Subject: Lifter for single gas cylinders

We supply gas depots and workshops, and our customers keep asking for a hand-worked trolley that picks up one upright gas cylinder, carries it just off the floor and sets it down on a truck bed or stand. Two men do this by hand today, and backs and fingers suffer. We expect to sell about 400 a year, at a middle price.

The cylinders are 200 to 250 mm in diameter, 1.2 to 1.35 m tall and weigh up to 120 kg full. The lift must be at least 1.3 m. Nothing may sit under the cylinder's foot, because it has to land flat on the bed. Hold it in its upper third, so that it hangs upright. The beds and stands are open beneath, with 400 mm free above the floor.

Many depots store cylinders in shipping containers, so the lowered trolley must pass a door of 2.26 m clear height. Gangways are 1.4 m wide and parking bays 1.6 m long, whichever way the wheels point. The trolley may weigh 140 kg at most, since one person pushes it. Floors are concrete, indoors or in covered yards that get damp.

One person works it without mains or battery, with no more than 200 N at the handle. If he lets go, the load must stay where it is. The trolley must not roll off during a lift, nor tip forward with a full cylinder at the top. Any rope, chain or strap that holds the load needs five times the strength of its working pull.

We ship on pallets, so it should come apart and go together again with simple hand tools.

The maker is an ordinary steel fabricator with cutting, forming, machining, welding and painting. The usual foundries, forges, moulders, extruders and catalogue suppliers are within reach.

# The design

**What the cylinder asks of the frame**

The brief's 120 kg is a full cylinder. I size for 136 kg, or 1,335 N, to leave a margin. The foot must stay free, so the cylinder can only be held round its body. A strap pulls it into a V with 45° flanks, and friction carries it. The strap presses the cylinder into the V with about twice its tension, which gives 2.8 times the tension on the two flanks together. At a friction of 0.2 the strap therefore needs 1,335 / (0.2 × 2.8), or about 2.4 kN, without counting its own grip on the cylinder.

At that pull one strap only just holds. So a second strap at the same 2.4 kN sits 108 mm below the first, in a V that reaches down in front of the column. Higher up it would lie on the shoulder of a 1.2 m cylinder; any closer than 98 mm, the ratchets' handles would collide. Two long bolts hold both straps.

A 250 mm cylinder in the V has its centre 330 mm ahead of the mast's axis. The tipping moment on the mast is 1,335 N × 0.33 m = 441 Nm.

**Legs round the load, or a counterweight**

Short legs that stop behind the cylinder would suit any dock. Their front wheels would stand about 95 mm ahead of the mast, and 120 kg would overhang them by 235 mm, or 277 Nm. With a margin of 1.5 that takes some 80 kg of ballast 300 mm behind the mast, and the trolley would weigh about 190 kg. The limit is 140 kg.

The beds are open beneath, so two long legs run out past the cylinder instead. They splay 24° from the centre line. Parallel legs with the same 46 mm of room beside a 250 mm cylinder would put the front casters about 395 mm apart; splayed, they stand 815 mm apart. The two rear legs splay 66° and stay short.

All legs are 76 × 51 × 4.8 mm tube. If one front caster carried half the total weight, 1.3 kN, with its wheel swung outward, the lever to the outer pin hole would be 716 mm. The stress there is about 65 MPa.

**A 1.3 m lift under a 2.26 m door**

A fixed mast with a sliding bracket is the simplest lift. Held 0.9 m up and raised 1.3 m, the bracket's top reaches about 2.24 m. The rope's eye and a pulley above it bring the mast to about 2.35 m, which is too tall for the door.

So there are two stages. A receiver with the V slides 287 mm on a column, and the column rolls 1,143 mm up the mast. Together they lift 1,430 mm, and the lowered trolley is 2,182 mm high.

**One rope for both stages**

The rope leaves a winch behind the mast, crosses two pulleys on the mast's top, drops to a pulley at the column's foot, climbs the column, crosses two pulleys on its head and comes down to the receiver. It pulls the column up twice at the foot and down twice at the head, so the column's weight keeps it on the base while the receiver rises. When the receiver meets a stop bar, the column goes up with it.

Load and moving frame together need about 1.6 kN. The drum's rope radius is 30.4 mm, the gear 57:14 and the crank 204 mm, so the hand gives 1,600 × 30.4 / 4.07 / 204 = 59 N before friction. A winch with an automatic load brake holds when the hand lets go.

**Keeping the slides from wedging**

If the rope pulled the receiver at the column's centre, the load would hang 227 mm off the pull. The receiver therefore has a post with an arm that reaches over the cylinder, and the rope's eye sits 32 mm from a 250 mm cylinder's centre. Acetal pads 555 mm apart take what is left: about 80 N from the load, and an estimated 270 N at the top of the receiver's own travel, where the short rope slants forward. The arm's underside is about 600 mm above the upper V's lower face; at the lowest setting a 1.35 m cylinder needs 458 mm.

The mast is two 76 mm channels back to back, 1,905 mm long. Four rollers run inside them, in pairs 406 mm apart. The load hangs 285 mm ahead of the rope's fall at the mast, so each roller takes 1,335 × 285 / 406 / 2 = 470 N. Roller play is 0.9 mm. Acetal buttons on the rollers guide the column sideways, with 0.5 mm of play each way.

**A base that comes apart**

Two 10 mm plates, 78 mm apart, hold each leg with two pins and clips. The mast drops through both plates into a stirrup, and one bolt presses it against their rear edges. To keep the 441 Nm from rocking it, the bolt needs 441 / 0.044 m = 10 kN, which is about 32 Nm of torque. A hand on the 50 mm cross handle can't reach that, so the bolt has a socket for a 1/2 inch hex key.

**Processes for 400 a year**

This volume pays for welding jigs but not for press tools.

- Flat pieces are laser cut from 5 to 10 mm S355. Tabs and slots with 0.3 mm of play locate some of them for MIG welding.
- The stirrup, front web and roller arms are also bent on a press brake, with inside radii of 10 to 18 mm.
- Legs, column and channels are sawn from stock sections, then drilled or milled.
- The caster bosses are sand-cast steel, milled at the nut's seat.
- Rollers, pulleys, axles and thrust buttons are turned.
- The push bar is bent from 25 mm tube, and the slide pads are sawn from acetal wear strip.
- Steel weldments are powder coated.

Bought parts are the winch, 3/16 inch rope, straps, 8 inch casters (the rear ones with brakes), pins, bearings, bolts and grips. Their mounting sizes set the holes.

**Order of assembly**

1. Weld and coat the frames. Fit the casters to the legs, and pin the legs into the base.
2. Fit rollers and foot pulley to the column. Slide the receiver over it, then bolt on the stop bar and plug in the head.
3. Feed the rollers into the mast from its foot, stand the mast in the base and tighten the bolt, then its jam nut.
4. Fit winch, upper pulleys, rope and straps, and test under load.

**Check against the brief**

- Cylinders of 200 to 250 mm: met. The straight flanks seat about 160 to 280 mm.
- Weight of 120 kg: the loads are worked at 136 kg, but the straps' grip is to be tested.
- Lift of 1.3 m: met as modelled. It is 1,430 mm from the lowest setting. A 1.35 m cylinder must be strapped 100 mm higher to have both straps in its upper third, which leaves 1,330 mm. The larger pulleys may use up the 30 mm in hand, so the travel must be worked out again with them.
- Foot free, held in the upper third: met by both straps, whose lowest heights are 934 and 826 mm. The lower webbing then begins 800 mm up, just where the upper third of a 1.2 m cylinder does.
- Door of 2.26 m: 2,182 mm as modelled; still to be shown with the larger pulleys, which may add 78 mm at most.
- Gangway of 1.4 m and bay of 1.6 m: met, 1.16 m and 1.37 m with casters and crank at their worst.
- Room of 400 mm under beds: met; the legs' ends are 331 mm high.
- Mass of 140 kg: 128.9 kg as modelled, which leaves 11.1 kg for the larger pulleys and the other changes; to be weighed.
- Handle force of 200 N: to be tested. Friction may raise the 59 N to an estimated 150 N.
- Load stays when the handle is let go: to be tested with the bought brake.
- Fivefold strength: met for the rope, with 18 kN for 1.6 kN, and for the straps, with 44 kN each. A strap needs only 2.4 kN, but a hard pull on the ratchet can exceed that: 500 N on its 192 mm handle gives about 500 × 192 / 12 = 8 kN, and five times that is 40 kN. At 40 kN the ratchet bends its bolt with 20 kN × 9.5 mm = 190 Nm. A 3/8 inch bolt of grade 5 would fold at about 90 Nm; the 1/2 inch bolts of grade 8 take about 300 Nm in the plain shank. Their thread takes only about 190 Nm, and on the 8 1/2 inch bolts modelled it reaches up to the lower ratchet. So the bolts must be 9 inches long, which keeps the thread below the plates. Strap, hook and bolts are to be tested together.
- No rolling off: rear brakes are fitted; to be tested on damp concrete.
- No tipping forward: met on a level floor. The load's centre stays 368 mm behind the front wheels' contact, even with those wheels trailing back.
- Apart with hand tools: met, with pins, clips, one hex key and a spanner for the locking bolt's jam nut. The mast stays 1.99 m long with its pulleys, so it needs a pallet to suit.
- Damp yards: to be tested. The pulleys are bare steel as modelled and must be zinc plated outside their bearing seats.
- Middle price: not costed.

Some weak spots stay open. The grip depends on tight straps and a clean cylinder. By the sum, either strap just holds a clean cylinder alone, and both just hold at a friction of 0.1, as on oily steel; both cases are to be tested. Neither case leaves anything in hand beyond the 136 kg, so the V's flanks need a lining that grips better. The rope bends over only about 11 of its own diameters at the pulleys, so it is a wearing part. If it breaks, the cylinder falls, so the need for a lasting rope is missed: the pulleys must grow to the size the rope's maker asks, with the column further from the mast to make room at its foot, at some cost in height and reach. A loaded bending test over them and the winch's drum must set when the rope is renewed. If pad friction rises above about 0.3, the column moves first, which changes the order but not the lift. It could then drop by up to 287 mm when the pads let go, so their drag must be measured under load, and the pads set further apart if it is too high. A slack locking bolt lets the mast rock in its 3 mm of play, so it needs a jam nut against the front web.

The model that follows still lacks the 9 inch strap bolts, the V's lining, the jam nut and the larger, plated pulleys, with the column moved to suit; release waits for them, for the rope's bending test and for the other tests named above.

design.py (build123d, millimetres) builds the pieces and their assembly, and ends with product, the parts list, where each made piece names the folder of its shop programs. Its other words: bodies: what moves as one, the first standing still; joins: how the copies of a body hold; joints: a tree, each at 0 in the pose drawn; stops: copies that meet at the end of a range; couples: gears, screws, belts and cables; followers: pushed along until they touch; rolls: how it runs on the floor; cables: drawn only; order: each copy with the way it comes from, and how far; show: about six seconds of the product at work; comes_out: pulls right out; along: threaded on before the wire is fixed; slings: cloth or cord fast to two bodies; carries: the load of its use; yearly: how many are made in a year; spec: the ratings, loads, sizes and flows of such a product; tolerances: datums, sizes and fits that matter, by piece. Part 1 of 2:

FILE: design.py
"""Gas cylinder lifter: a caster base, a two-stage mast, a brake winch and a strap bracket.

The long legs point to -x; the mast stands on the z axis.
"""
from math import acos, atan2, cos, degrees, dist, pi, radians, sin, tan

from build123d import *


STEEL = "structural steel S355"  # the frame bears a hand's full force on the crank against the end stops
THIN, SHEET, THICK, PLATE = 5, 6, 8, 10  # laser-cut steel
BEND_R, TAB_PLAY = 10, 0.3
LOAD, CYLINDER_D = 1335, 254  # newtons and size of a cylinder of 300 lb

# Inch hardware: threads as (diameter, pitch), and clearance holes
UNC_1_4, UNC_3_8, UNC_5_8, UNC_3_4 = (6.35, 1.27), (9.53, 1.588), (15.88, 2.309), (19.05, 2.54)
UNC_1_2 = (12.7, 1.954)
HOLE_1_4, HOLE_3_8, HOLE_1_2, HOLE_5_8, HOLE_3_4 = 7, 10.5, 13.5, 17, 20
PIN_D, PIN_L, COTTER_AT, WASHER_T = 12.6, 49, 34.5, 2.4  # 1/2 inch clevis pin, ASME B18.8.1
LEG_PIN_D, LEG_PIN_L, CLIP_AT = 19.05, 114.3, 109
WINCH_BOLT_L, STRAP_BOLT_L, STRAP_WASHER_T, KEEPER_L = 25.4, 215.9, 2.4, 38.1
NUT_H, KEEPER_NUT_H, STRAP_NUT_H = 8.3, 5.6, 11.1

# Casters, 8 x 2 inch, and legs; a leg's angle is measured from +x
WHEEL_D, WHEEL_W, CASTER_H, TRAIL = 203.2, 50.8, 241.3, 63.5
FORK_GAP, FORK_T, FORK_W, FORK_LEAN, FORK_CREASE, AXLE_BOLT_D = 60, 4, 46, 30, 100, 12.7
BOSS_R, BOSS_FLAT, BOSS_H, PLUG_D = 38, 63, 87, 46
LEG_H, LEG_W, LEG_R, LEG_TAIL, LEG_TOP = 76.2, 50.8, 9.5, 19, 327
STEM_L, BOSS_FLOOR, BOSS_BORE, LEG_WALL = 57, 28, 41, 4.8
FRONT_PIN, FRONT_ANGLE, FRONT_PITCH, FRONT_REACH = (-49, 90), 156, 127, 780
REAR_PIN, REAR_ANGLE, REAR_PITCH, REAR_REACH = (103, 38), 66, 112, 410

# Base
BASE_SIZE, BASE_X, BASE_R, BASE_GAP = 356, -12, 25, 78
RECESS_X, RECESS_R = -245, 110
SOCKET_PLAY, SOCKET_SIDE_PLAY = 3, 0.8  # the locking bolt takes up the first
BASE_TOP, BASE_MID, BASE_UNDER = LEG_TOP + PLATE, LEG_TOP - BASE_GAP / 2, LEG_TOP - BASE_GAP - PLATE
FRONT_WEB_X, FRONT_WEB_HALF, FRONT_WEB_WING, FRONT_WEB_R = -57, 52, 132, 16
WELD_NUT_H, LOCK_L, LOCK_HANDLE, SPACER_X, SPACER_W = 15.5, 60, 50, 148, 136
STIRRUP_W, STIRRUP_H = 152, 50

# Mast: two channels back to back, with the winch bracket and the push bar behind
MAST_D, FLANGE, MAST_WALL, MAST_L = 76.2, 36, 6, 1905
MAST_FOOT = BASE_UNDER - STIRRUP_H + SHEET
MAST_TOP = MAST_FOOT + MAST_L
FOOT_FLANGE, FOOT_L = 34.5, 146  # the flanges are milled to size where they stand in the base
CHEEK_R, CHEEK_TAB_X, CHEEK_TAB_L = 25, 8, 56
CHEEK_SPACER_L = 64
MAST_REAR_PIN, MAST_FRONT_PIN = (109, CHEEK_R), (-16, 2 * CHEEK_R)  # from the mast's top
SHELF_X, SHELF_L, SHELF_W, SHELF_TOP = 210, 140, 92, 1251
WINCH_HOLES = [(-52, 0), (54, -22), (54, 22)]  # from the shelf's middle
SHELF_TAB_X, SHELF_TAB_L = 20, 30  # the bracket's tab in the shelf
BRACKET_Z, BRACKET_H, BRACKET_TIP, BRACKET_SLOPE, THROAT_X, THROAT = 960, 211, 264, 35, 90, (88, 150)
BAR_D, BAR_R, BAR_X, BAR_Z = 25.4, 51, 150, 978
BAR_MIDDLE, BAR_END, BAR_SWEEP, BAR_DROOP, GRIP_D, GRIP_L = 110, 132, 42, 20, 38, 116
BAR_WALL, STRETCH = 2, 0.03  # grips and caps are stretched on the bar

# Column and rollers
COLUMN_D, COLUMN_W, COLUMN_R, COLUMN_L, COLUMN_X = 63.5, 38.1, 4.8, 1472, -103
LUG_H, LUG_R, FOOT_X = 66, 26, -73
COLUMN_FOOT = BASE_TOP + LUG_H
COLUMN_TOP, COLUMN_FRONT = COLUMN_FOOT + COLUMN_L, COLUMN_X - COLUMN_D / 2
COLUMN_WALL, STEM_W, LUG_STEM, HEAD_STEM = 3.2, 55.4, 25, 127  # lugs and head reach into the tube
SLOT_W, SLOT_FROM, SLOT_TO = 12, 820, 1400  # the cable leaves through the column's back
STOP_AT, STOP_L, STOP_W, STOP_PITCH = 899, 80, 30, 50  # the receiver lifts the column by a bar on its far wall
STOP_BOLT_L, RIVET_NUT_D, RIVET_NUT_L, RIVET_NUT_RIM = 22.2, 13.5, 14, 0.5
COLUMN_LIFT, MAST_STOP_L, MAST_STOP_H = 1143, 70, 30  # the far upper roller arm ends the lift on the mast stop
ROLLER_D, ROLLER_Z = 63.3, (461, 867)
ROLLER_W, ROLLER_Y, ROLLER_CHAMFER = 27, 8.5, 3
CONE_L, CONE_SLOPE = 17, 1 / 6  # the tread follows the flange of a rolled 3 inch channel, ASTM A6
BUTTON_D, BUTTON_T, SPIGOT_D, SPIGOT_L, BUTTON_VENT = 34, 2, 30.1, 10, 6  # it guides sideways on the mast's web
BEARING_BORE, BEARING_D, BEARING_W, BEARING_Y = 15, 35, 11, 24  # bearing 6202, sealed, C3
JOURNAL_D, SEAT_D, LIP_D, LEAD_IN = 14.98, 34.98, 30, 0.8  # the turning ring sits in N7, the other slides on by hand
STUB_D, STUB_L, RIB_Y, RIB_KNEE = 20, 35, 68, -52
ARM_Y, ARM_H, ARM_TAIL, ARM_ANGLE, ARM_SEAT, ARM_R = 38, 51, 38, 40, 2.5, 18

# Pulleys for 3/16 inch wire rope
CABLE_D, PULLEY_D, PULLEY_EDGE = 4.8, 63.5, 0.5
FORK, PULLEY_W, HUB_D = 20, 15.5, 32  # the rim fills its fork, so that the rope can't pass beside it
GROOVE_R, GROOVE_ROOT, GROOVE_ANGLE, GROOVE_LIP = 2.6, 49, 45, 1  # 1.5 ropes deep
NEEDLE_BORE, NEEDLE_RACE, NEEDLE_D, NEEDLE_W, RACE_W = 12.7, 19.05, 25.4, 12.7, 13.1  # needle bearing SCE128 on IR88
PULLEY_BORE = 25.37  # its seat in a turning hub
WRAP_R = (GROOVE_ROOT + CABLE_D) / 2
THIMBLE_L, THIMBLE_W, SLEEVE_L, EYE_X = 32, 8, 25.4, 2.6

# Head: from the column's front top corner; places on its arm are measured along and across the arm
SLOPE, HEAD_L, HEAD_CROWN, HEAD_PIN = 39, 218, 57, (45.5, 35)
HEAD_TIP, HEAD_KEEPER, HEAD_TIE, TIE_L, TIE_TAB = (203, 14.5), (208, 51.5), (101, 32), 38, 19

# Receiver
V_FLOOR, V_GAP, V_BACK, V_NECK, V_SHOULDER, V_HALF = 1080, 70, -46, (-132, 54), -199, 127
V_ROOT, V_TIP_R, SLIDE_PLAY, CABLE_NOTCH, CABLE_NOTCH_W = (-186, 33), 16, 2, 9, 30
V_TOP, V_MID = V_FLOOR + V_GAP + 2 * SHEET, V_FLOOR + SHEET + V_GAP / 2
STRAP_X, STRAP_Y, STRAP_PITCH = -219, 112, 108  # the ratchet handles clear each other
V_MIDS = (V_MID, V_MID - STRAP_PITCH)
WEB_W, WEB_BACK, WEB_SIDE = 54, -59, (-174, 60)
LOWER_BACK, WEB_FRONT = -137, -178  # the lower V stands in front of the column
WEB_STOP = (COLUMN_X, 32)  # this web stands under the stop bar
POST_W, POST_GAP, POST_X, POST_KNEE, POST_ARM, POST_TIES = 38, 15, -155.5, 588, 183, (558, 85)

# The receiver slides on pads in the upper V's lower plate and at the post's knee, too far apart to wedge under the cylinder
PAD_L, PAD_H, PAD_DEPTH, PAD_WALL = 14, 12.7, 8, 3.2  # U-section wear strip for 1/4 inch plate
PAD_PLAY, PAD_NOTCH, PAD_SPREAD = 0.5, 15, 17
GUIDE_ROOT, GUIDE_HALF, GUIDE_BACK, GUIDE_TIP = -172, 35, -59, 5.5  # the hook ends beside the cable
GUIDE_LUG, GUIDE_PAD_X, GUIDE_PAD_Y = (-156, -114, 29), 21, 15.5  # the lug's ends and outer edge, and the pads' places
POST_SPACER_L = COLUMN_FRONT - PAD_PLAY - PAD_WALL - (POST_X - POST_W / 2)

# Winch, bought
DRUM_X, DRUM_Z, DRUM_R, DRUM_W, SHAFT_D = 160, 1342, 70, 76, 12.7
DRUM_CORE, MODULE, GEAR_TEETH, PINION_TEETH, PINION_DIP = 28, 2.5, 57, 14, 39
WINCH_T, WINCH_HALF, WINCH_FRONT, WINCH_BACK = 3, 45, 149, 274
CRANK_R, CRANK_POSE, CRANK_Y, CRANK_BEND, CRANK_LEAN = 204, 45, 80, 35, 20

# Ratchet strap, bought: 2 inch webbing
RATCHET_POSE, SPINDLE, SPINDLE_D, HANDLE_L, HOOK_POSE, WEBBING_W = 205, (104, -14), 22, 192, 132, 50
HOOK_L, HOOK_R, HOOK_T, HOOK_BAR = 86, 8.5, 5, 14

LOW = (Align.CENTER, Align.CENTER, Align.MIN)
HIGH = (Align.CENTER, Align.CENTER, Align.MAX)
SIDES = (-1, 1)


def polar(origin, length, angle, across=0):
    """The point that lies a length along a direction, and so far to its left."""
    c, s = cos(radians(angle)), sin(radians(angle))
    return origin[0] + length * c - across * s, origin[1] + length * s + across * c


def on_head(along, across):
    return polar((0, 0), along, 180 - SLOPE, -across)


def on_post(along, across=0):
    return polar((0, POST_KNEE), along, 180 - SLOPE, -across)


def rounded(*corners):
    """A polygon; a third number at a corner is its radius."""
    with BuildSketch() as shape:
        Polygon(*[c[:2] for c in corners], align=None)
        for x, y, r in (c for c in corners if len(c) == 3):
            fillet(shape.vertices().sort_by_distance((x, y, 0))[0], r)
    return shape.sketch


def turned(*corners):
    """A solid of revolution about z, from (radius, z) corners."""
    section = rounded(*corners)
    with BuildPart() as body:
        with BuildSketch(Plane.XZ):
            add(section)
        revolve(axis=Axis.Z)
    return body.part


def leg_frames(pin, angle):
    """Both legs of a pair: the origin is the inner pin, x runs to the caster."""
    return [Pos(pin[0], s * pin[1]) * Rot(0, 0, s * angle) for s in SIDES]


FRONT_LEGS, REAR_LEGS = leg_frames(FRONT_PIN, FRONT_ANGLE), leg_frames(REAR_PIN, REAR_ANGLE)
LEGS = [(f, FRONT_PITCH, FRONT_REACH) for f in FRONT_LEGS] + [(f, REAR_PITCH, REAR_REACH) for f in REAR_LEGS]
LEG_PINS = [(frame * Pos(x, 0)).position for frame, pitch, _ in LEGS for x in (0, pitch)]
STEMS = [(frame * Pos(reach, 0)).position for frame, _, reach in LEGS]
PINION = polar((0, 0), MODULE * (GEAR_TEETH + PINION_TEETH) / 2, -PINION_DIP)


# ---- Base and legs

def make_base_plate():
    with BuildPart() as plate:
        with BuildSketch():
            with Locations((BASE_X, 0)):
                RectangleRounded(BASE_SIZE, BASE_SIZE, BASE_R)
            with Locations((RECESS_X, 0)):
                Circle(RECESS_R, mode=Mode.SUBTRACT)
            with Locations((-SOCKET_PLAY / 2, 0)):  # the locking bolt presses the mast on the rear edge
                Rectangle(MAST_D + SOCKET_PLAY, 2 * FOOT_FLANGE + SOCKET_SIDE_PLAY, mode=Mode.SUBTRACT)
            with Locations(*LEG_PINS):
                Circle(HOLE_3_4 / 2, mode=Mode.SUBTRACT)
        extrude(amount=PLATE)
    return plate.part


def make_front_web():
    """Its wings run beside the front legs; the locking bolt passes through its middle."""
    splay, corner = FRONT_ANGLE - 90, (FRONT_WEB_HALF, 0)
    right = [(FRONT_WEB_HALF - THICK * tan(radians(splay / 2)), THICK, FRONT_WEB_R),
             polar(corner, FRONT_WEB_WING, splay, THICK), polar(corner, FRONT_WEB_WING, splay), (*corner, FRONT_WEB_R + THICK)]
    with BuildPart() as web:
        with BuildSketch(Plane.XZ):
            add(rounded(*right, *[(-x, *rest) for x, *rest in reversed(right)]))
        extrude(amount=BASE_GAP / 2, both=True)
        Cylinder(HOLE_5_8 / 2, THICK, align=LOW, mode=Mode.SUBTRACT)
    return web.part


def make_base_spacer():
    with BuildPart() as spacer:
        Box(BASE_GAP, SPACER_W, PLATE, align=LOW)
    return spacer.part


def make_stirrup():
    half = STIRRUP_W / 2
    with BuildPart() as stirrup:
        with BuildSketch(Plane.XZ):
            add(rounded((-half, STIRRUP_H), (-half, 0, BEND_R + SHEET), (half, 0, BEND_R + SHEET), (half, STIRRUP_H),
                        (half - SHEET, STIRRUP_H), (half - SHEET, SHEET, BEND_R),
                        (SHEET - half, SHEET, BEND_R), (SHEET - half, STIRRUP_H)))
        extrude(amount=MAST_D / 2, both=True)  # the mast's flanges stand on it too
    return stirrup.part


def leg(pitch, reach):
    with BuildPart() as tube:
        with BuildSketch(Plane.YZ.offset(-LEG_TAIL)):
            RectangleRounded(LEG_W, LEG_H, LEG_R)
            offset(amount=-LEG_WALL, mode=Mode.SUBTRACT)
        extrude(amount=LEG_TAIL + reach - BOSS_R)
        with Locations((0, 0), (pitch, 0)):
            Cylinder(HOLE_3_4 / 2, LEG_H, mode=Mode.SUBTRACT)
    return tube.part


def make_front_leg():
    return leg(FRONT_PITCH, FRONT_REACH)


def make_rear_leg():
    return leg(REAR_PITCH, REAR_REACH)


def boss_outline():
    corner = (-BOSS_R, BOSS_FLAT / 2)
    touch = polar((0, 0), BOSS_R, degrees(atan2(corner[1], corner[0]) - acos(BOSS_R / dist(corner, (0, 0)))))
    with BuildSketch() as outline:
        with BuildLine():
            Polyline(touch, corner, (corner[0], -corner[1]), (touch[0], -touch[1]))
            ThreePointArc(touch, (BOSS_R, 0), (touch[0], -touch[1]))
        make_face()
    return outline.sketch


def make_caster_boss():
    with BuildPart() as boss:
        with BuildSketch():
            add(boss_outline())
        extrude(amount=BOSS_H)
        with Locations((0, 0, BOSS_H)):  # seat of the 3/4-10 stem nut
            CounterBoreHole(HOLE_3_4 / 2, BOSS_BORE / 2, BOSS_H - BOSS_FLOOR)
    return boss.part


# ---- Mast

def make_mast_channel():
    with BuildPart() as channel:  # even walls; the rollers' cone leaves room for the flanges' taper
        with BuildSketch():
            Rectangle(MAST_D, FLANGE, align=(Align.CENTER, Align.MIN))
            with Locations((0, MAST_WALL)):
                Rectangle(MAST_D - 2 * MAST_WALL, FLANGE, align=(Align.CENTER, Align.MIN), mode=Mode.SUBTRACT)
        extrude(amount=MAST_L)
        with Locations((0, FOOT_FLANGE)):
            Box(MAST_D, FLANGE, FOOT_L, align=(Align.CENTER, Align.MIN, Align.MIN), mode=Mode.SUBTRACT)
    return channel.part


def make_mast_cheek():
    front, inside = MAST_FRONT_PIN[0] - CHEEK_R, MAST_WALL - MAST_D / 2 + TAB_PLAY
    with BuildPart() as cheek:
        with BuildSketch():
            Polygon((front, 0), (inside, 0), (inside, -CHEEK_TAB_L),  # the tab locates it in the channel
                    (CHEEK_TAB_X, -CHEEK_TAB_L), (CHEEK_TAB_X, 0), (MAST_REAR_PIN[0], 0),
                    (MAST_REAR_PIN[0], 2 * CHEEK_R), (front, 2 * CHEEK_R), align=None)
            with Locations(MAST_FRONT_PIN, MAST_REAR_PIN):
                Circle(CHEEK_R)
                Circle(HOLE_1_2 / 2, mode=Mode.SUBTRACT)
        extrude(amount=SHEET)
    return cheek.part


def make_cheek_spacer():
    with BuildPart() as spacer:  # it lies on the mast's top and sets the fork
        Box(CHEEK_SPACER_L, FORK, SHEET, align=LOW)
    return spacer.part


def make_mast_stop():
    """It lies across the far flanges; its origin is the axle of the upper rollers at full lift."""
    with BuildPart() as stop:
        with BuildSketch():
            with Locations((0, (ARM_H + MAST_STOP_H) / 2)):
                RectangleRounded(MAST_STOP_L, MAST_STOP_H, 2)
            Circle(ROLLER_D / 2 + 3, mode=Mode.SUBTRACT)  # clears the roller
        extrude(amount=PLATE)
    return stop.part


def make_winch_bracket():
    """Its origin is on the mast's axis, level with its lower edge."""
    back, top, rise = MAST_D / 2, SHELF_TOP - PLATE - BRACKET_Z, tan(radians(BRACKET_SLOPE))
    with BuildPart() as bracket:
        with BuildSketch():
            add(rounded((back, 0), (BAR_X, 0), (BAR_X, THROAT[0] - (BAR_X - THROAT_X) * rise, PLATE),
                        *[(THROAT_X, z, PLATE) for z in THROAT], (BRACKET_TIP, THROAT[1] + (BRACKET_TIP - THROAT_X) * rise),
                        (BRACKET_TIP, top), (THROAT_X + (top - BRACKET_H) / rise, top), (THROAT_X, BRACKET_H, PLATE),
                        (back, BRACKET_H)))
            with Locations((SHELF_X + SHELF_TAB_X, top)):
                Rectangle(SHELF_TAB_L, PLATE)
            with Locations((BAR_X, BAR_Z - BRACKET_Z)):
                Circle((BAR_D + TAB_PLAY) / 2, mode=Mode.SUBTRACT)
        extrude(amount=PLATE)
    return bracket.part


def make_winch_shelf():
    with BuildPart() as shelf:
        with BuildSketch():
            RectangleRounded(SHELF_L, SHELF_W, 3)
            with Locations((SHELF_TAB_X, 0)):
                Rectangle(SHELF_TAB_L + TAB_PLAY, PLATE + TAB_PLAY, mode=Mode.SUBTRACT)
            with Locations(*WINCH_HOLES):
                Circle(HOLE_3_8 / 2, mode=Mode.SUBTRACT)
        extrude(amount=PLATE)
    return shelf.part


BAR_CORNER = BAR_MIDDLE / 2 + BAR_R * tan(radians(BAR_SWEEP / 2))
BAR_TIP = polar((0, BAR_CORNER), BAR_END + BAR_CORNER - BAR_MIDDLE / 2, 90 - BAR_SWEEP)


def make_push_bar():
    with BuildPart() as bar:
        with BuildLine() as path:
            FilletPolyline((BAR_TIP[0], -BAR_TIP[1]), (0, -BAR_CORNER), (0, BAR_CORNER), BAR_TIP, radius=BAR_R)
        with BuildSketch(path.wire().location_at(0)):
            Circle(BAR_D / 2)
            Circle(BAR_D / 2 - BAR_WALL, mode=Mode.SUBTRACT)
        sweep()
    return bar.part


# ---- Column, rollers and head

def make_column():
    with BuildPart() as column:
        with BuildSketch():
            RectangleRounded(COLUMN_D, COLUMN_W, COLUMN_R)
            offset(amount=-COLUMN_WALL, mode=Mode.SUBTRACT)
        extrude(amount=COLUMN_L)
        with BuildSketch(Plane.YZ):
            with Locations((0, (SLOT_FROM + SLOT_TO) / 2)):
                SlotOverall(SLOT_TO - SLOT_FROM, SLOT_W, rotation=90)
        extrude(amount=COLUMN_D, mode=Mode.SUBTRACT)
        with Locations(*[(0, 0, STOP_AT + s * STOP_PITCH / 2) for s in SIDES]):
            Cylinder(RIVET_NUT_D / 2, COLUMN_W, rotation=(-90, 0, 0), align=LOW, mode=Mode.SUBTRACT)
    return column.part


def make_stop_bar():
    with BuildPart() as bar:
        with BuildSketch():
            RectangleRounded(STOP_W, STOP_L, 2)
            with GridLocations(0, STOP_PITCH, 1, 2):
                Circle(HOLE_3_8 / 2, mode=Mode.SUBTRACT)
        extrude(amount=SHEET)
    return bar.part


def make_foot_lug():
    """Its origin is the pulley's pin; its round heel stands on the base."""
    top, middle = LUG_H / 2, COLUMN_X - FOOT_X
    heel, toe = (0, LUG_R - top), (middle - COLUMN_D / 2, top)
    touch = polar(heel, LUG_R, degrees(atan2(toe[1] - heel[1], toe[0]) + acos(LUG_R / dist(toe, heel))))
    left, right = middle - STEM_W / 2, middle + STEM_W / 2
    with BuildPart() as lug:
        with BuildSketch():
            with BuildLine():
                Polyline((0, top), (right, top), (right, top + LUG_STEM), (left, top + LUG_STEM), (left, top), toe, touch)
                ThreePointArc(touch, (0, -top), (LUG_R, heel[1]))
                Line((LUG_R, heel[1]), (LUG_R, -heel[1]))
                RadiusArc((0, top), (LUG_R, -heel[1]), LUG_R)
            make_face()
            Circle(HOLE_1_2 / 2, mode=Mode.SUBTRACT)
        extrude(amount=THIN)
    return lug.part


# The arm's toe butts on the round rear corner of the column.
ARM_TOE = polar((COLUMN_X + COLUMN_D / 2 - COLUMN_R, COLUMN_W / 2 - COLUMN_R), COLUMN_R, ARM_ANGLE, -ARM_SEAT)
ARM_KNEE = ARM_TOE[0] + (ARM_Y - ARM_TOE[1]) / tan(radians(ARM_ANGLE))
ARM_OUTER_KNEE = ARM_KNEE - THICK * tan(radians(ARM_ANGLE / 2))

def make_roller_arm():
    """Its origin is the axle's centre on the inner face."""
    toe = (ARM_TOE[0], ARM_TOE[1] - ARM_Y)
    with BuildPart() as arm:
        with BuildSketch(Plane.XZ):
            add(rounded((ARM_TAIL - ARM_H / 2, 0), (ARM_TAIL - ARM_H / 2, THICK), (ARM_OUTER_KNEE, THICK, ARM_R + THICK),
                        polar(toe, 0, ARM_ANGLE, THICK), toe, (ARM_KNEE, 0, ARM_R)))
        extrude(amount=ARM_H / 2, both=True)
        with Locations((ARM_TAIL - ARM_H / 2, 0)):
            Cylinder(ARM_H / 2, THICK, align=LOW)
        Hole((STUB_D + TAB_PLAY) / 2)
    return arm.part


def make_roller_rib():
    side, face, end = COLUMN_W / 2, ARM_Y + THICK, -STUB_D / 2
    toe = ARM_OUTER_KNEE - (face - side) / tan(radians(ARM_ANGLE))
    with BuildPart() as rib:
        with BuildSketch():
            add(rounded((end, face), (end, RIB_Y), (RIB_KNEE, RIB_Y, 20), (COLUMN_FRONT + COLUMN_R, side + 3),
                        (COLUMN_FRONT + COLUMN_R, side), (toe, side), (ARM_OUTER_KNEE, face, ARM_R + THICK)))
        extrude(amount=PLATE)
    return rib.part


def make_roller_axle():
    with BuildPart() as axle:
        Cylinder(STUB_D / 2, STUB_L, align=HIGH)
        Cylinder(JOURNAL_D / 2, BEARING_W, align=LOW)
        ends = axle.edges().filter_by(GeomType.CIRCLE).sort_by(Axis.Z)
        chamfer([ends[0], ends[-1]], LEAD_IN)
    return axle.part

def make_roller():
    """It stands on the face that looks toward the mast's web."""
    with BuildPart() as roller:
        Cone(ROLLER_D / 2 - CONE_L * CONE_SLOPE, ROLLER_D / 2, CONE_L, align=LOW)
        extrude(roller.faces().sort_by(Axis.Z)[-1], ROLLER_W - CONE_L)
        chamfer(roller.edges().filter_by(GeomType.CIRCLE).sort_by(Axis.Z)[0], ROLLER_CHAMFER)  # clears the channel's root
        with Locations((0, 0, ROLLER_W)):
            CounterBoreHole(LIP_D / 2, SEAT_D / 2, ROLLER_Y + ROLLER_W - BEARING_Y)
        chamfer(roller.faces().sort_by(Axis.Z)[-1].edges(), LEAD_IN)
    return roller.part


def make_thrust_button():
    """Its spigot sits in the roller's bore, and its head looks down."""
    with BuildPart() as button:
        Cylinder(BUTTON_D / 2, BUTTON_T, align=HIGH)
        Cylinder(SPIGOT_D / 2, SPIGOT_L, align=LOW)
        chamfer(button.edges().filter_by(GeomType.CIRCLE).sort_by(Axis.Z)[-1], LEAD_IN)
        Hole(BUTTON_VENT / 2)
    return button.part


GROOVE_APEX = GROOVE_ROOT / 2 + GROOVE_R - GROOVE_R / sin(radians(GROOVE_ANGLE / 2))  # the radius where the flanks would meet
GROOVE_MOUTH = 2 * (PULLEY_D / 2 - GROOVE_APEX) * tan(radians(GROOVE_ANGLE / 2))


def make_pulley():
    """The washers lie in the hollows of its hub."""
    rim, side, hub, bore = PULLEY_D / 2, PULLEY_W / 2, NEEDLE_W / 2, PULLEY_BORE / 2
    half = [(rim, GROOVE_MOUTH / 2, GROOVE_LIP), (rim, side - PULLEY_EDGE), (rim - PULLEY_EDGE, side),
            (HUB_D / 2 + side - hub, side), (HUB_D / 2, hub), (bore + PULLEY_EDGE, hub), (bore, hub - PULLEY_EDGE)]
    return turned((GROOVE_APEX, 0, GROOVE_R), *half, *[(r, -z, *rest) for r, z, *rest in reversed(half)])


def make_head_plate():
    left, right = (COLUMN_D - STEM_W) / 2, (COLUMN_D + STEM_W) / 2
    nose = on_head(HEAD_L, COLUMN_D)
    neck = nose[0] + (nose[1] - HEAD_CROWN) / tan(radians(SLOPE))
    with BuildPart() as plate:
        with BuildSketch():
            add(rounded((0, 0), (left, 0), (left, -HEAD_STEM, 3), (right, -HEAD_STEM, 3), (right, 0), (COLUMN_D, 0),
                        (COLUMN_D, HEAD_CROWN, 20), (neck, HEAD_CROWN, 10), (*nose, 10), (*on_head(HEAD_L, 0), 10)))
            with Locations(HEAD_PIN, on_head(*HEAD_TIP)):
                Circle(HOLE_1_2 / 2, mode=Mode.SUBTRACT)
            with Locations(on_head(*HEAD_KEEPER)):
                Circle(HOLE_1_4 / 2, mode=Mode.SUBTRACT)
            with Locations(*HEAD_TIES):
                Rectangle(TIE_TAB + TAB_PLAY, THIN + TAB_PLAY, mode=Mode.SUBTRACT)
        extrude(amount=THIN)
    return plate.part


HEAD_TIES = [Pos(on_head(*HEAD_TIE)) * Rot(0, 0, -SLOPE), Pos(COLUMN_D / 2, -HEAD_STEM / 2) * Rot(0, 0, 90)]


def make_head_spacer():
    with BuildPart() as spacer:
        with BuildSketch():
            Rectangle(TIE_L, FORK)
            Rectangle(TIE_TAB, FORK + 2 * THIN)
        extrude(amount=THIN)
    return spacer.part


# ---- Receiver

def beside_column(angle, along=0):
    """A pad's place in plan: on the column's wall that looks this way, and so far to the left."""
    half = COLUMN_W / 2 if angle % 180 else COLUMN_D / 2
    return Pos(COLUMN_X, 0) * Rot(0, 0, angle) * Pos(half + PAD_PLAY, along)


V_PADS = [beside_column(180), beside_column(0), *[beside_column(a, s * PAD_SPREAD) for a in (-90, 90) for s in SIDES]]
KNEE_PADS = [beside_column(180), beside_column(0, GUIDE_PAD_Y), *[beside_column(s * 90, s * GUIDE_PAD_X) for s in SIDES]]


def window(pads):
    """The room for the column, with a notch for each pad."""
    with BuildSketch() as room:
        with Locations((COLUMN_X, 0)):
            Rectangle(COLUMN_D + 2 * SLIDE_PLAY, COLUMN_W + 2 * SLIDE_PLAY)
        with Locations(*[pad * Pos(PAD_WALL, 0) for pad in pads]):
            Rectangle(2 * PAD_DEPTH, PAD_NOTCH, align=(Align.MAX, Align.CENTER))
    return room.sketch


def make_slide_pad():
    """It straddles a plate's edge in a notch, and the column keeps it there."""
    with BuildPart() as pad:
        with BuildSketch():
            Rectangle(PAD_H, PAD_DEPTH, align=(Align.CENTER, Align.MIN))
            with Locations((0, PAD_WALL)):
                Rectangle(PAD_H - 2 * PAD_WALL, PAD_DEPTH, align=(Align.CENTER, Align.MIN), mode=Mode.SUBTRACT)
        extrude(amount=PAD_L / 2, both=True)
    return pad.part


def make_guide_hook():
    """It reaches from the post round the column's far side to its back."""
    side = POST_GAP / 2 + THICK
    with BuildPart() as hook:
        with BuildSketch():
            add(rounded((GUIDE_ROOT, side), (COLUMN_X, side), (COLUMN_X, GUIDE_TIP), (GUIDE_BACK, GUIDE_TIP, 2),
                        (GUIDE_BACK, GUIDE_HALF, 8), (COLUMN_FRONT, GUIDE_HALF, 20), (GUIDE_ROOT, side + THIN)))
            add(window(KNEE_PADS), mode=Mode.SUBTRACT)
        extrude(amount=SHEET)
    return hook.part


def make_guide_lug():
    """On the near side it keeps the hook behind the column."""
    (start, end, out), side = GUIDE_LUG, POST_GAP / 2 + THICK
    with BuildPart() as lug:
        with BuildSketch():
            add(rounded((start, -side), (start, -side - THIN), (COLUMN_FRONT, -out, 10), (end, -out, 3), (end, -side)))
            add(window(KNEE_PADS), mode=Mode.SUBTRACT)
        extrude(amount=SHEET)
    return lug.part


V_WING = [(V_SHOULDER, V_HALF, 20), (V_ROOT[0] - V_HALF + V_ROOT[1], V_HALF, V_TIP_R), (*V_ROOT, 10)]


def make_v_plate():
    half = [(V_BACK, V_NECK[1], 6), (*V_NECK, 10), *V_WING]
    notch = COLUMN_X - POST_X + (POST_W + TAB_PLAY) / 2
    with BuildPart() as plate:
        with BuildSketch():
            add(rounded(*half, *[(x, -y, r) for x, y, r in reversed(half)]))
            add(window(V_PADS), mode=Mode.SUBTRACT)
            with Locations(*[(COLUMN_X - notch / 2, s * (POST_GAP + THICK) / 2) for s in SIDES]):
                Rectangle(notch, THICK + TAB_PLAY, mode=Mode.SUBTRACT)  # the post runs through both plates
            with Locations((V_BACK, 0)):  # clears the cable and the mast's front pulley
                SlotOverall(CABLE_NOTCH_W, 2 * CABLE_NOTCH, rotation=90, mode=Mode.SUBTRACT)
            with Locations((STRAP_X, -STRAP_Y), (STRAP_X, STRAP_Y)):
                Circle(HOLE_1_2 / 2, mode=Mode.SUBTRACT)
        extrude(amount=SHEET)
    return plate.part


def make_lower_v_plate():
    """It ends in front of the column, so that the roller arms pass behind it."""
    half = [(LOWER_BACK, V_NECK[1], 6), *V_WING]
    with BuildPart() as plate:
        with BuildSketch():
            add(rounded(*half, *[(x, -y, r) for x, y, r in reversed(half)]))
            with Locations(*[(POST_X, s * (POST_GAP + THICK) / 2) for s in SIDES]):
                Rectangle(POST_W + TAB_PLAY, THICK + TAB_PLAY, mode=Mode.SUBTRACT)
            with Locations((STRAP_X, -STRAP_Y), (STRAP_X, STRAP_Y)):
                Circle(HOLE_1_2 / 2, mode=Mode.SUBTRACT)
        extrude(amount=SHEET)
    return plate.part


def make_v_web():
    with BuildPart() as web:
        Box(WEB_W, V_GAP, SHEET, align=LOW)
    return web.part


def make_post_plate():
    half, mitre = POST_W / 2, POST_W / 2 * tan(radians(45 - SLOPE / 2))
    with BuildPart() as plate:
        with BuildSketch():
            add(rounded((-half, -STRAP_PITCH), (half, -STRAP_PITCH), (half, POST_KNEE + mitre, 10), on_post(POST_ARM, half),
                        on_post(POST_ARM, -half), (-half, POST_KNEE - mitre, 40)))  # knee eased for strength
            with Locations(on_post(POST_ARM)):
                Circle(half)
                Circle(HOLE_1_2 / 2, mode=Mode.SUBTRACT)
        extrude(amount=THICK)
    return plate.part


def make_post_spacer():
    with BuildPart() as spacer:
        Box(POST_SPACER_L, POST_GAP, SHEET, align=LOW)
    return spacer.part


# ---- Bought fasteners and small parts

def ring(bore, outside, length):
    with BuildPart() as part:
        Cylinder(outside / 2, length, align=LOW)
        Hole(bore / 2)
    return part.part


def hex_bolt(d, length, flats, head):
    with BuildPart() as bolt:
        with BuildSketch():
            RegularPolygon(flats / 2, 6, major_radius=False)
        extrude(amount=head)
        Cylinder(d / 2, length, align=HIGH)
    return bolt.part


def hex_nut(d, flats, height, collar=0):
    with BuildPart() as nut:
        with BuildSketch():
            RegularPolygon(flats / 2, 6, major_radius=False)
        extrude(amount=height - collar)
        Cylinder(flats / 2 - 0.5, height, align=LOW)
        Hole(d / 2)
    return nut.part


def clevis_pin(d, length, head_d, head_h, hole_at, hole_d):
    with BuildPart() as pin:
        Cylinder(head_d / 2, head_h, align=LOW)
        Cylinder(d / 2, length, align=HIGH)
        ends = pin.edges().filter_by(GeomType.CIRCLE).sort_by(Axis.Z)
        chamfer([ends[0], ends[-1]], 1)
        with Locations((0, 0, -hole_at)):
            Cylinder(hole_d / 2, d, rotation=(90, 0, 0), mode=Mode.SUBTRACT)
    return pin.part


def make_rivet_nut():
    bore, r = UNC_3_8[0] / 2, RIVET_NUT_D / 2
    return turned((bore, RIVET_NUT_RIM), (r + 1, RIVET_NUT_RIM), (r + 1, 0), (r, 0), (r, -COLUMN_WALL),
                  (r + 1.5, -COLUMN_WALL), (r + 1.5, -COLUMN_WALL - 1.5), (r, -COLUMN_WALL - 1.5), (r, -RIVET_NUT_L),
                  (bore, -RIVET_NUT_L))


def make_hairpin_clip():
    with BuildPart() as clip:
        with BuildLine() as path:
            hump = [polar((0, 0), LEG_PIN_D / 2 + 1.2, a) for a in (55, 0, -55)]
            Line((0, -24), (0, 27))
            loop = JernArc((0, 27), (0, 1), 7.5, -215)
            Spline(loop @ 1, hump[0], tangents=(loop % 1, polar((0, 0), 1, -35)))
            ThreePointArc(*hump)
            JernArc(hump[2], polar((0, 0), 1, -145), 4, 80)
        with BuildSketch(path.wire().location_at(0)):
            Circle(1.2)
        sweep()
    return clip.part


def make_cotter_pin():
    with BuildPart() as cotter:
        with Locations((0, 0, PIN_D / 2 + 4)):
            Torus(2.8, 1, rotation=(90, 0, 0))
        Cylinder(1.5, PIN_D + 4)
        with Locations((0, 0, -PIN_D / 2 - 1)):  # prongs, the short one bent open
            Box(1.4, 2, 23, align=HIGH)
            Box(1.4, 2, 16, rotation=(0, 50, 0), align=HIGH)
    return cotter.part


def make_locking_bolt():
    with BuildPart() as bolt:
        Cylinder(UNC_5_8[0] / 2, LOCK_L, align=HIGH)
        Cylinder(14, 20, align=LOW)
        with BuildSketch(Plane.XY.offset(20)):
            SlotOverall(LOCK_HANDLE, 16)
            SlotOverall(LOCK_HANDLE, 16, rotation=90)
            Circle(16)
        extrude(amount=20)
        with BuildSketch(bolt.faces().sort_by(Axis.Z)[-1]):  # for a 1/2 inch hex key
            RegularPolygon(12.7 / 2, 6, major_radius=False)
        extrude(amount=-10, mode=Mode.SUBTRACT)
    return bolt.part


def make_boss_plug():
    r = BOSS_BORE / 2
    ribs = [(r + dr, -z - dz) for z in (0.5, 5.5) for dr, dz in ((0.25, 0), (0.25, 3), (-0.4, 4.5))]
    return turned((0, 2.5), (PLUG_D / 2, 2.5, 1.5), (PLUG_D / 2, 0), (r - 0.4, 0), *ribs, (r - 1.3, -10),
                  (r - 1.3, 1), (0, 1))


def make_grip():
    r, bore, cap, end = GRIP_D / 2, BAR_D / 2 * (1 - STRETCH), BAR_D / 2 + 1.6, -GRIP_L
    return turned((cap, 0), (r, 0, 2), (r, -7, 2), (r - 4, -14, 8), (r, end / 2, 200), (r - 4, end + 14, 8),
                  (r, end + 6, 2), (r, end, 2), (bore, end), (bore, -14), (cap, -14))


def make_bar_cap():
    r, bore = BAR_D / 2 + 1.5, BAR_D / 2 * (1 - STRETCH)
    return turned((0, 0), (bore, 0), (bore, -12), (r, -12), (r, 1.5, 2), (0, 1.5))


def make_thimble():
    with BuildPart() as thimble:
        with BuildSketch():
            for r, tip, mode in ((PIN_D / 2 + 1.6, (2, THIMBLE_L), Mode.ADD), (PIN_D / 2 + 0.1, (0.5, THIMBLE_L - 2), Mode.SUBTRACT)):
                Circle(r, mode=mode)
                Polygon(polar((0, 0), r, 12), tip, (-tip[0], tip[1]), polar((0, 0), r, 168), align=None, mode=mode)
        extrude(amount=THIMBLE_W / 2, both=True)
    return thimble.part


def make_cable_sleeve():
    with BuildPart() as sleeve:
        with BuildSketch():
            SlotOverall(18, 12)
            with Locations((-EYE_X, 0), (EYE_X, 0)):
                Circle(CABLE_D / 2, mode=Mode.SUBTRACT)
        extrude(amount=SLEEVE_L)
    return sleeve.part


# ---- Bought caster: its origin is on the floor under the stem

def make_caster_stem():
    top = CASTER_H
    return turned((0, top + STEM_L), (UNC_3_4[0] / 2, top + STEM_L), (UNC_3_4[0] / 2, top), (48, top, 2), (48, top - 7, 2),
                  (10, top - 7), (10, top - 30), (16, top - 30), (16, top - 35), (0, top - 35))


def caster_fork(braked):
    axle, top, outer = (TRAIL, WHEEL_D / 2), CASTER_H - 7.1, FORK_GAP / 2 + FORK_T
    crown = turned((10.1, top), (42, top, 2), (42, top - 9, 4), (38, top - 11), (36, top - 22.8, 6), (10.1, top - 22.8))
    with BuildPart() as fork:
        with BuildSketch(Plane(upright(*axle, outer) * Rot(0, 0, FORK_LEAN))):
            Rectangle(FORK_W, FORK_CREASE, align=(Align.CENTER, Align.MIN))
            Circle(FORK_W / 2)
        extrude(amount=FORK_T)
        with BuildSketch(Plane(upright(*axle, outer) * Rot(0, 0, FORK_LEAN) * Pos(0, FORK_CREASE) * Rot(6, 0, 0))):
            Polygon((-FORK_W / 2, -0.5), (FORK_W / 2, -0.5), (FORK_W / 2 + 2, 26), (-FORK_W / 2 + 6, 52), align=None)
        extrude(amount=FORK_T)
        mirror(about=Plane.XZ)
        add(crown)
        with Locations(Pos(axle[0], -outer, axle[1]) * Rot(90, 0, 0)):  # axle bolt with grease nipple
            add(hex_bolt(AXLE_BOLT_D, 2 * outer + 22, 19, 8))
            Cylinder(4, 15, align=LOW)
        with Locations(Pos(axle[0], outer + (10 if braked else 0), axle[1]) * Rot(-90, 0, 0)):
            add(hex_nut(AXLE_BOLT_D - 1, 19, 10))
        if braked:  # the shoe reaches over the tread
            with Locations(Pos(axle[0], outer, axle[1]) * Rot(0, -12, 0)):
                Box(22, 3, WHEEL_D / 2 + 6, align=(Align.CENTER, Align.MIN, Align.MIN))
                with Locations((0, 0, WHEEL_D / 2 + 3)):
                    Box(22, WHEEL_W, 3, align=(Align.CENTER, Align.MAX, Align.MIN))
    return fork.part


def make_brake_pedal():
    with BuildPart() as pedal:
        with BuildSketch():
            Circle(20)
            RectangleRounded(124, 12, 2)
            Circle(AXLE_BOLT_D / 2 + 0.1, mode=Mode.SUBTRACT)
        extrude(amount=6.6)
        with Locations((-48, -4.5), (48, -4.5)):
            Box(28, 3, 28, align=LOW)
    return pedal.part


def make_caster_wheel():
    r, w, hub = WHEEL_D / 2, WHEEL_W / 2, FORK_GAP / 2 - 0.3
    side = [(AXLE_BOLT_D / 2 + 0.1, hub), (24, hub), (26, w - 3), (32, w - 3), (33, w - 9), (37, w - 9), (41, 8, 4),
            (66, 8, 4), (72, w - 6), (79, w - 6), (83, w), (87, w), (88, w - 1.5), (92, w - 1.5), (93, w), (r, w, 8)]
    return turned(*side, *[(c[0], -c[1], *c[2:]) for c in reversed(side)])


# ---- Bought winch: origin on the drum's axis, z toward the near side

def gear_outline(teeth, turn):
    r, tooth = MODULE * teeth / 2, MODULE * pi
    flank = [(r - 1.25 * MODULE, 0.28 * tooth), (r, 0.21 * tooth), (r + 0.9 * MODULE, 0.07 * tooth)]
    flank = [(a, -b) for a, b in flank] + flank[::-1]
    return [polar((0, 0), a, turn + 360 * k / teeth, b) for k in range(teeth) for a, b in flank]


def make_winch_frame():
    front, back, floor, half = WINCH_FRONT - DRUM_X, WINCH_BACK - DRUM_X, SHELF_TOP - DRUM_Z, WINCH_HALF
    with BuildPart() as frame:
        with BuildSketch():
            add(rounded((front, floor), (back, floor), (back, -21, 8), (front, 14, 8)))
        extrude(amount=half, both=True)
        fillet(frame.edges().filter_by(Axis.X).group_by(Axis.Y)[0], WINCH_T)
        with Locations((0, floor + WINCH_T)):
            Box(300, 200, 2 * (half - WINCH_T), align=(Align.CENTER, Align.MIN, Align.CENTER), mode=Mode.SUBTRACT)
        with Locations((0, 0, half)):
            add(hex_bolt(SHAFT_D, 2 * half + 8, 19, 7))
            Cylinder(8, 12, align=LOW)
        with Locations((*PINION, half)):  # pinion bush
            Cylinder(14, 2, align=LOW)
        with Locations((*PINION, -half)):  # brake housing
            Cylinder(32, 26, align=HIGH)
        with Locations((back - 9, -28, -half)):  # the pawl's pin
            Cylinder(4, WINCH_T + 2, align=LOW)
        with Locations(PINION):
            Hole(SHAFT_D / 2 + 0.1)
        with Locations(*[Pos(SHELF_X - DRUM_X + x, floor, y) * Rot(90, 0, 0) for x, y in WINCH_HOLES]):
            Cylinder(HOLE_3_8 / 2, 2 * WINCH_T, mode=Mode.SUBTRACT)
    return frame.part


def make_winch_drum():
    w, hub, bore = DRUM_W / 2, WINCH_HALF - WINCH_T - 0.3, SHAFT_D / 2 + 0.1
    spool = turned((bore, hub), (10, hub), (10, w - 3), (DRUM_R - 11, w - 3), (DRUM_R - 3, w + 2), (DRUM_R, w + 1),
                   (DRUM_R - 10, w - 6), (DRUM_CORE, w - 6), (DRUM_CORE, 11 - w), (DRUM_R - 18, 11 - w), (DRUM_R - 9, 7 - w),
                   (DRUM_R - 9, 4 - w), (10, 4 - w), (10, -hub), (bore, -hub))
    with BuildPart() as drum:
        with BuildSketch(Plane.XY.offset(4 - w)):
            Polygon(*gear_outline(GEAR_TEETH, -PINION_DIP), align=None)
            Circle(bore, mode=Mode.SUBTRACT)
        extrude(amount=-6)
        add(spool)
    return drum.part


CRANK_ARM = Pos(CRANK_BEND, 0, -CRANK_Y) * Rot(0, CRANK_LEAN, 0)
CRANK_GRIP = CRANK_ARM * Pos((CRANK_R - CRANK_BEND) / cos(radians(CRANK_LEAN)), 0, -6)

def make_winch_crank():
    """Its origin is on the pinion's axis, and the arm lies along x."""
    length, half = (CRANK_R - CRANK_BEND) / cos(radians(CRANK_LEAN)), WINCH_HALF
    with BuildPart() as crank:
        with BuildSketch(Plane.XY.offset(5 - DRUM_W / 2)):
            Polygon(*gear_outline(PINION_TEETH, 180 - PINION_DIP - CRANK_POSE + 180 / PINION_TEETH), align=None)
        extrude(amount=-8.7)
        with Locations((0, 0, half + 4)):
            Cylinder(SHAFT_D / 2, half + CRANK_Y + 20, align=HIGH)
        with Locations((0, 0, -half - 26.3)):
            Cylinder(13, CRANK_Y - half - 12, align=HIGH)
        with BuildSketch(Plane.XY.offset(-CRANK_Y)):
            add(rounded((-16, -16, 15), (CRANK_BEND, -16), (CRANK_BEND, 16), (-16, 16, 15)))
        extrude(amount=-6)
        with BuildSketch(Plane(CRANK_ARM)):
            add(rounded((0, -16), (length + 14, -16, 13), (length + 14, 16, 13), (0, 16)))
        extrude(amount=-6)
        with Locations(CRANK_ARM * Pos(44, 0, -2) * Rot(90, 0, 0)):  # the arm's clamp
            Cylinder(8, 38)
            Cylinder(6.5, 56)
    return crank.part


def make_crank_grip():
    ribs = [(r, -z - dz) for z in range(14, 94, 16) for r, dz in ((10, 0), (13, 3), (13, 13))]
    return turned((0, 0), (8, 0), (8, -12), *ribs, (10, -94), (0, -94))


# ---- Bought ratchet strap: each origin is at half height, most of them on a bolt or the spindle

def make_ratchet_base():
    teeth = [polar(SPINDLE, r, 30 * k + a) for k in range(12) for r, a in ((19, 0), (25, 4))]
    with BuildPart() as base:
        for s in SIDES:
            with BuildSketch(Plane.XY.offset(s * 27)):
                add(rounded((-14, -14, 13), (80, -18), (126, -30, 18), (126, 22, 22), (80, 16), (-14, 14, 13)))
                Circle(UNC_1_2[0] / 2 + 0.2, mode=Mode.SUBTRACT)
            extrude(amount=s * 3)
            with BuildSketch(Plane.XY.offset(s * 30)):
                Polygon(*teeth, align=None)
            extrude(amount=s * 2.7)
        with BuildSketch(Plane.XZ):  # holding pawl and its guide
            add(rounded((18, -27), (70, -27), (70, 27), (18, 27), (18, 16, 3), (30, 8), (30, -8), (18, -16, 3)))
            with Locations((60, 0)):
                RectangleRounded(28, 78, 3)
                Circle(4, mode=Mode.SUBTRACT)
        extrude(amount=3)
        with Locations(SPINDLE):
            Cylinder(SPINDLE_D / 2, 84)
        with Locations((*SPINDLE, -41), (*SPINDLE, 41)):
            Box(4, SPINDLE_D, 8, rotation=(0, 0, -30), mode=Mode.SUBTRACT)
    return base.part


def make_ratchet_handle():
    tip, mid = HANDLE_L, -SPINDLE[1]
    with BuildPart() as handle:
        with BuildSketch(Plane.XZ):
            Polygon((-30, 33), (100, 33), (150, 46), (tip + 12, 46), (tip + 12, 49), (150, 49), (100, 36), (-30, 36), align=None)
            mirror(about=Plane.XZ)
        extrude(amount=40, both=True)
        with BuildSketch():
            add(rounded((-22, -18, 17), (25, -18), (50, -16, 5), (85, mid - 14, 30), (tip + 11, mid - 10, 9),
                        (tip + 11, mid + 10, 9), (-22, mid + 10, 17)))
            Circle(SPINDLE_D / 2 + 0.1, mode=Mode.SUBTRACT)
        extrude(amount=50, both=True, mode=Mode.INTERSECT)
        with BuildSketch(Plane.XZ.offset(-mid)):  # driving pawl and release
            with Locations((68, 0)):
                Rectangle(62, 68)
            with Locations((72, 0)):
                Rectangle(40, 52, mode=Mode.SUBTRACT)
            with Locations((44, 0)):
                SlotOverall(20, 4, rotation=90, mode=Mode.SUBTRACT)
        extrude(amount=3)
        with Locations((96, mid + 4), (90, mid - 8)):
            Cylinder(4.5, 68)
    return handle.part


def make_ratchet_grip():
    with BuildPart() as grip:
        with BuildSketch():
            Circle(9.5)
            with PolarLocations(10.5, 8):
                Circle(2, mode=Mode.SUBTRACT)
        extrude(amount=46, both=True)
    return grip.part


HOOK_SHIFT = HOOK_R - UNC_1_2[0] / 2  # the bend lies on the bolt

def make_strap_hook():
    outer = HOOK_R + HOOK_T
    with BuildPart() as hook:
        with BuildSketch(), Locations((HOOK_SHIFT, 0)):
            Circle(outer)
            Rectangle(HOOK_L, outer, align=(Align.MIN, Align.MAX))
            Rectangle(30, outer, align=(Align.MIN, Align.MIN))
            Circle(HOOK_R, mode=Mode.SUBTRACT)
            Rectangle(HOOK_L, 2 * HOOK_R, align=(Align.MIN, Align.CENTER), mode=Mode.SUBTRACT)
        extrude(amount=V_GAP / 2 - 1.5, both=True)
        fillet(hook.edges().filter_by(Axis.Y).group_by(Axis.X)[-1], 8)
        with BuildSketch(Plane.XZ):
            with Locations((HOOK_SHIFT + HOOK_L - HOOK_BAR - 6, 0)):
                RectangleRounded(12, WEBBING_W + 4, 1.5)
            with Locations((50, 0)):
                Circle(4)
        extrude(amount=outer, mode=Mode.SUBTRACT)
    return hook.part


def make_webbing():
    """Its origin is midway between the strap bolts."""
    spindle = polar((0, STRAP_Y), SPINDLE[0], RATCHET_POSE, SPINDLE[1])
    bar = polar((0, -STRAP_Y), HOOK_SHIFT + HOOK_L - HOOK_BAR / 2, HOOK_POSE, -HOOK_R - HOOK_T / 2)
    with BuildPart() as webbing:
        with BuildSketch():
            with BuildLine():
                RadiusArc(polar(spindle, SPINDLE_D / 2 + 1.5, 180), polar(bar, HOOK_BAR / 2 + 1, HOOK_POSE), -150)
            trace(line_width=1.6)
            with Locations(spindle):
                Circle(SPINDLE_D / 2 + 2.5)
                Circle(SPINDLE_D / 2, mode=Mode.SUBTRACT)
            with Locations(Pos(bar) * Rot(0, 0, HOOK_POSE)):  # sewn loop
                RectangleRounded(HOOK_BAR + 4, HOOK_T + 4, 2)
                Rectangle(HOOK_BAR, HOOK_T, mode=Mode.SUBTRACT)
        extrude(amount=WEBBING_W / 2, both=True)
    return webbing.part


# ---- Places

def upright(x, z, y=0):
    """A piece whose own z points to the near side."""
    return Pos(x, y, z) * Rot(90, 0, 0)


def pair(x, z, gap, thickness):
    return [upright(x, z, -gap / 2), upright(x, z, gap / 2 + thickness)]


def shifted(origin, point):
    return origin[0] + point[0], origin[1] + point[1]


HEAD, POST = (COLUMN_FRONT, COLUMN_TOP), (POST_X, V_FLOOR)
ANCHOR, KEEPER = shifted(POST, on_post(POST_ARM)), shifted(HEAD, on_head(*HEAD_KEEPER))
PULLEYS = [shifted((0, MAST_TOP), MAST_REAR_PIN), shifted((0, MAST_TOP), MAST_FRONT_PIN), (FOOT_X, BASE_TOP + LUG_H / 2),
           shifted(HEAD, HEAD_PIN), shifted(HEAD, on_head(*HEAD_TIP))]  # in the cable's order
STACKS = 2 * [FORK / 2 + SHEET] + 3 * [FORK / 2 + THIN] + [POST_GAP / 2 + THICK]
PINS = [(*at, -half) for at, half in zip(PULLEYS + [ANCHOR], STACKS)]
WASHERS = [place for at, gap in zip(PULLEYS + [ANCHOR], 5 * [RACE_W] + [THIMBLE_W]) for place in pair(*at, gap, WASHER_T)]
GUIDE_Z = V_FLOOR + POST_TIES[0]
PADS = [Pos(0, 0, z) * place for z, places in ((V_FLOOR + SHEET / 2, V_PADS), (GUIDE_Z, KNEE_PADS)) for place in places]
ROLLERS = [(z, s) for z in ROLLER_Z for s in SIDES]
AXLES = [Pos(0, 0, z) * Rot(-s * 90, 0, 0) for z, s in ROLLERS]  # z points outward
INWARD = Rot(180, 0, 0)
BAR = Pos(BAR_X, 0, BAR_Z) * Rot(0, BAR_DROOP, 0)
BAR_ENDS = [BAR * Pos(BAR_TIP[0], s * BAR_TIP[1]) * Rot(0, 0, s * (90 - BAR_SWEEP)) * Rot(0, 90, 0) for s in SIDES]
CRANK_AT = shifted((DRUM_X, DRUM_Z), PINION)
CRANK = upright(*CRANK_AT) * Rot(0, 0, CRANK_POSE)
RATCHETS = [Pos(STRAP_X, STRAP_Y, z) * Rot(0, 0, RATCHET_POSE) for z in V_MIDS]
SIDE_WEBS = [(WEB_SIDE[0], s * WEB_SIDE[1], -s * 45) for s in SIDES]
WEBS = [(V_MIDS[0], *web) for web in [(WEB_BACK, 0, 90), *SIDE_WEBS, (*WEB_STOP, 0)]]
WEBS += [(V_MIDS[1], *web) for web in [*SIDE_WEBS, (WEB_FRONT, 0, 90)]]
STOP = Pos(COLUMN_X, COLUMN_W / 2, COLUMN_FOOT + STOP_AT) * Rot(-90, 0, 0)
SLEEVE_Z = ANCHOR[1] + THIMBLE_L

if __name__ == "__main__":
    base_plate, front_leg, rear_leg, boss = make_base_plate(), make_front_leg(), make_rear_leg(), make_caster_boss()
    channel, cheek, lug, arm, rib = make_mast_channel(), make_mast_cheek(), make_foot_lug(), make_roller_arm(), make_roller_rib()
    axle, roller, pulley, head_plate = make_roller_axle(), make_roller(), make_pulley(), make_head_plate()
    head_spacer, v_plate, v_web, post_plate = make_head_spacer(), make_v_plate(), make_v_web(), make_post_plate()
    post_spacer, stem, wheel, pedal = make_post_spacer(), make_caster_stem(), make_caster_wheel(), make_brake_pedal()
    front_fork, rear_fork, plug, grip, cap = caster_fork(False), caster_fork(True), make_boss_plug(), make_grip(), make_bar_cap()
    leg_pin, clip = clevis_pin(LEG_PIN_D, LEG_PIN_L, 24, 5, CLIP_AT, 4), make_hairpin_clip()
    pin, cotter = clevis_pin(PIN_D, PIN_L, 16, 4, COTTER_AT, 3.6), make_cotter_pin()
    washer, button, pad = ring(13.5, 27, WASHER_T), make_thrust_button(), make_slide_pad()
    needle_race, needles = ring(NEEDLE_BORE, NEEDLE_RACE, RACE_W), ring(NEEDLE_RACE + 0.05, NEEDLE_D, NEEDLE_W)
    inner_ring, outer_ring = ring(BEARING_BORE, 21.4, BEARING_W), ring(21.5, BEARING_D, BEARING_W)
    stem_nut, lock_nut = hex_nut(UNC_3_4[0], 27, 22, 6), hex_nut(UNC_3_8[0], 14.3, NUT_H)
    winch_bolt, strap_bolt = hex_bolt(UNC_3_8[0], WINCH_BOLT_L, 14.3, 6), hex_bolt(UNC_1_2[0], STRAP_BOLT_L, 19, 8)
    strap_washer, strap_nut = ring(13.5, 27, STRAP_WASHER_T), hex_nut(UNC_1_2[0], 19, STRAP_NUT_H)
    lower_v_plate, ratchet_base, ratchet_handle = make_lower_v_plate(), make_ratchet_base(), make_ratchet_handle()
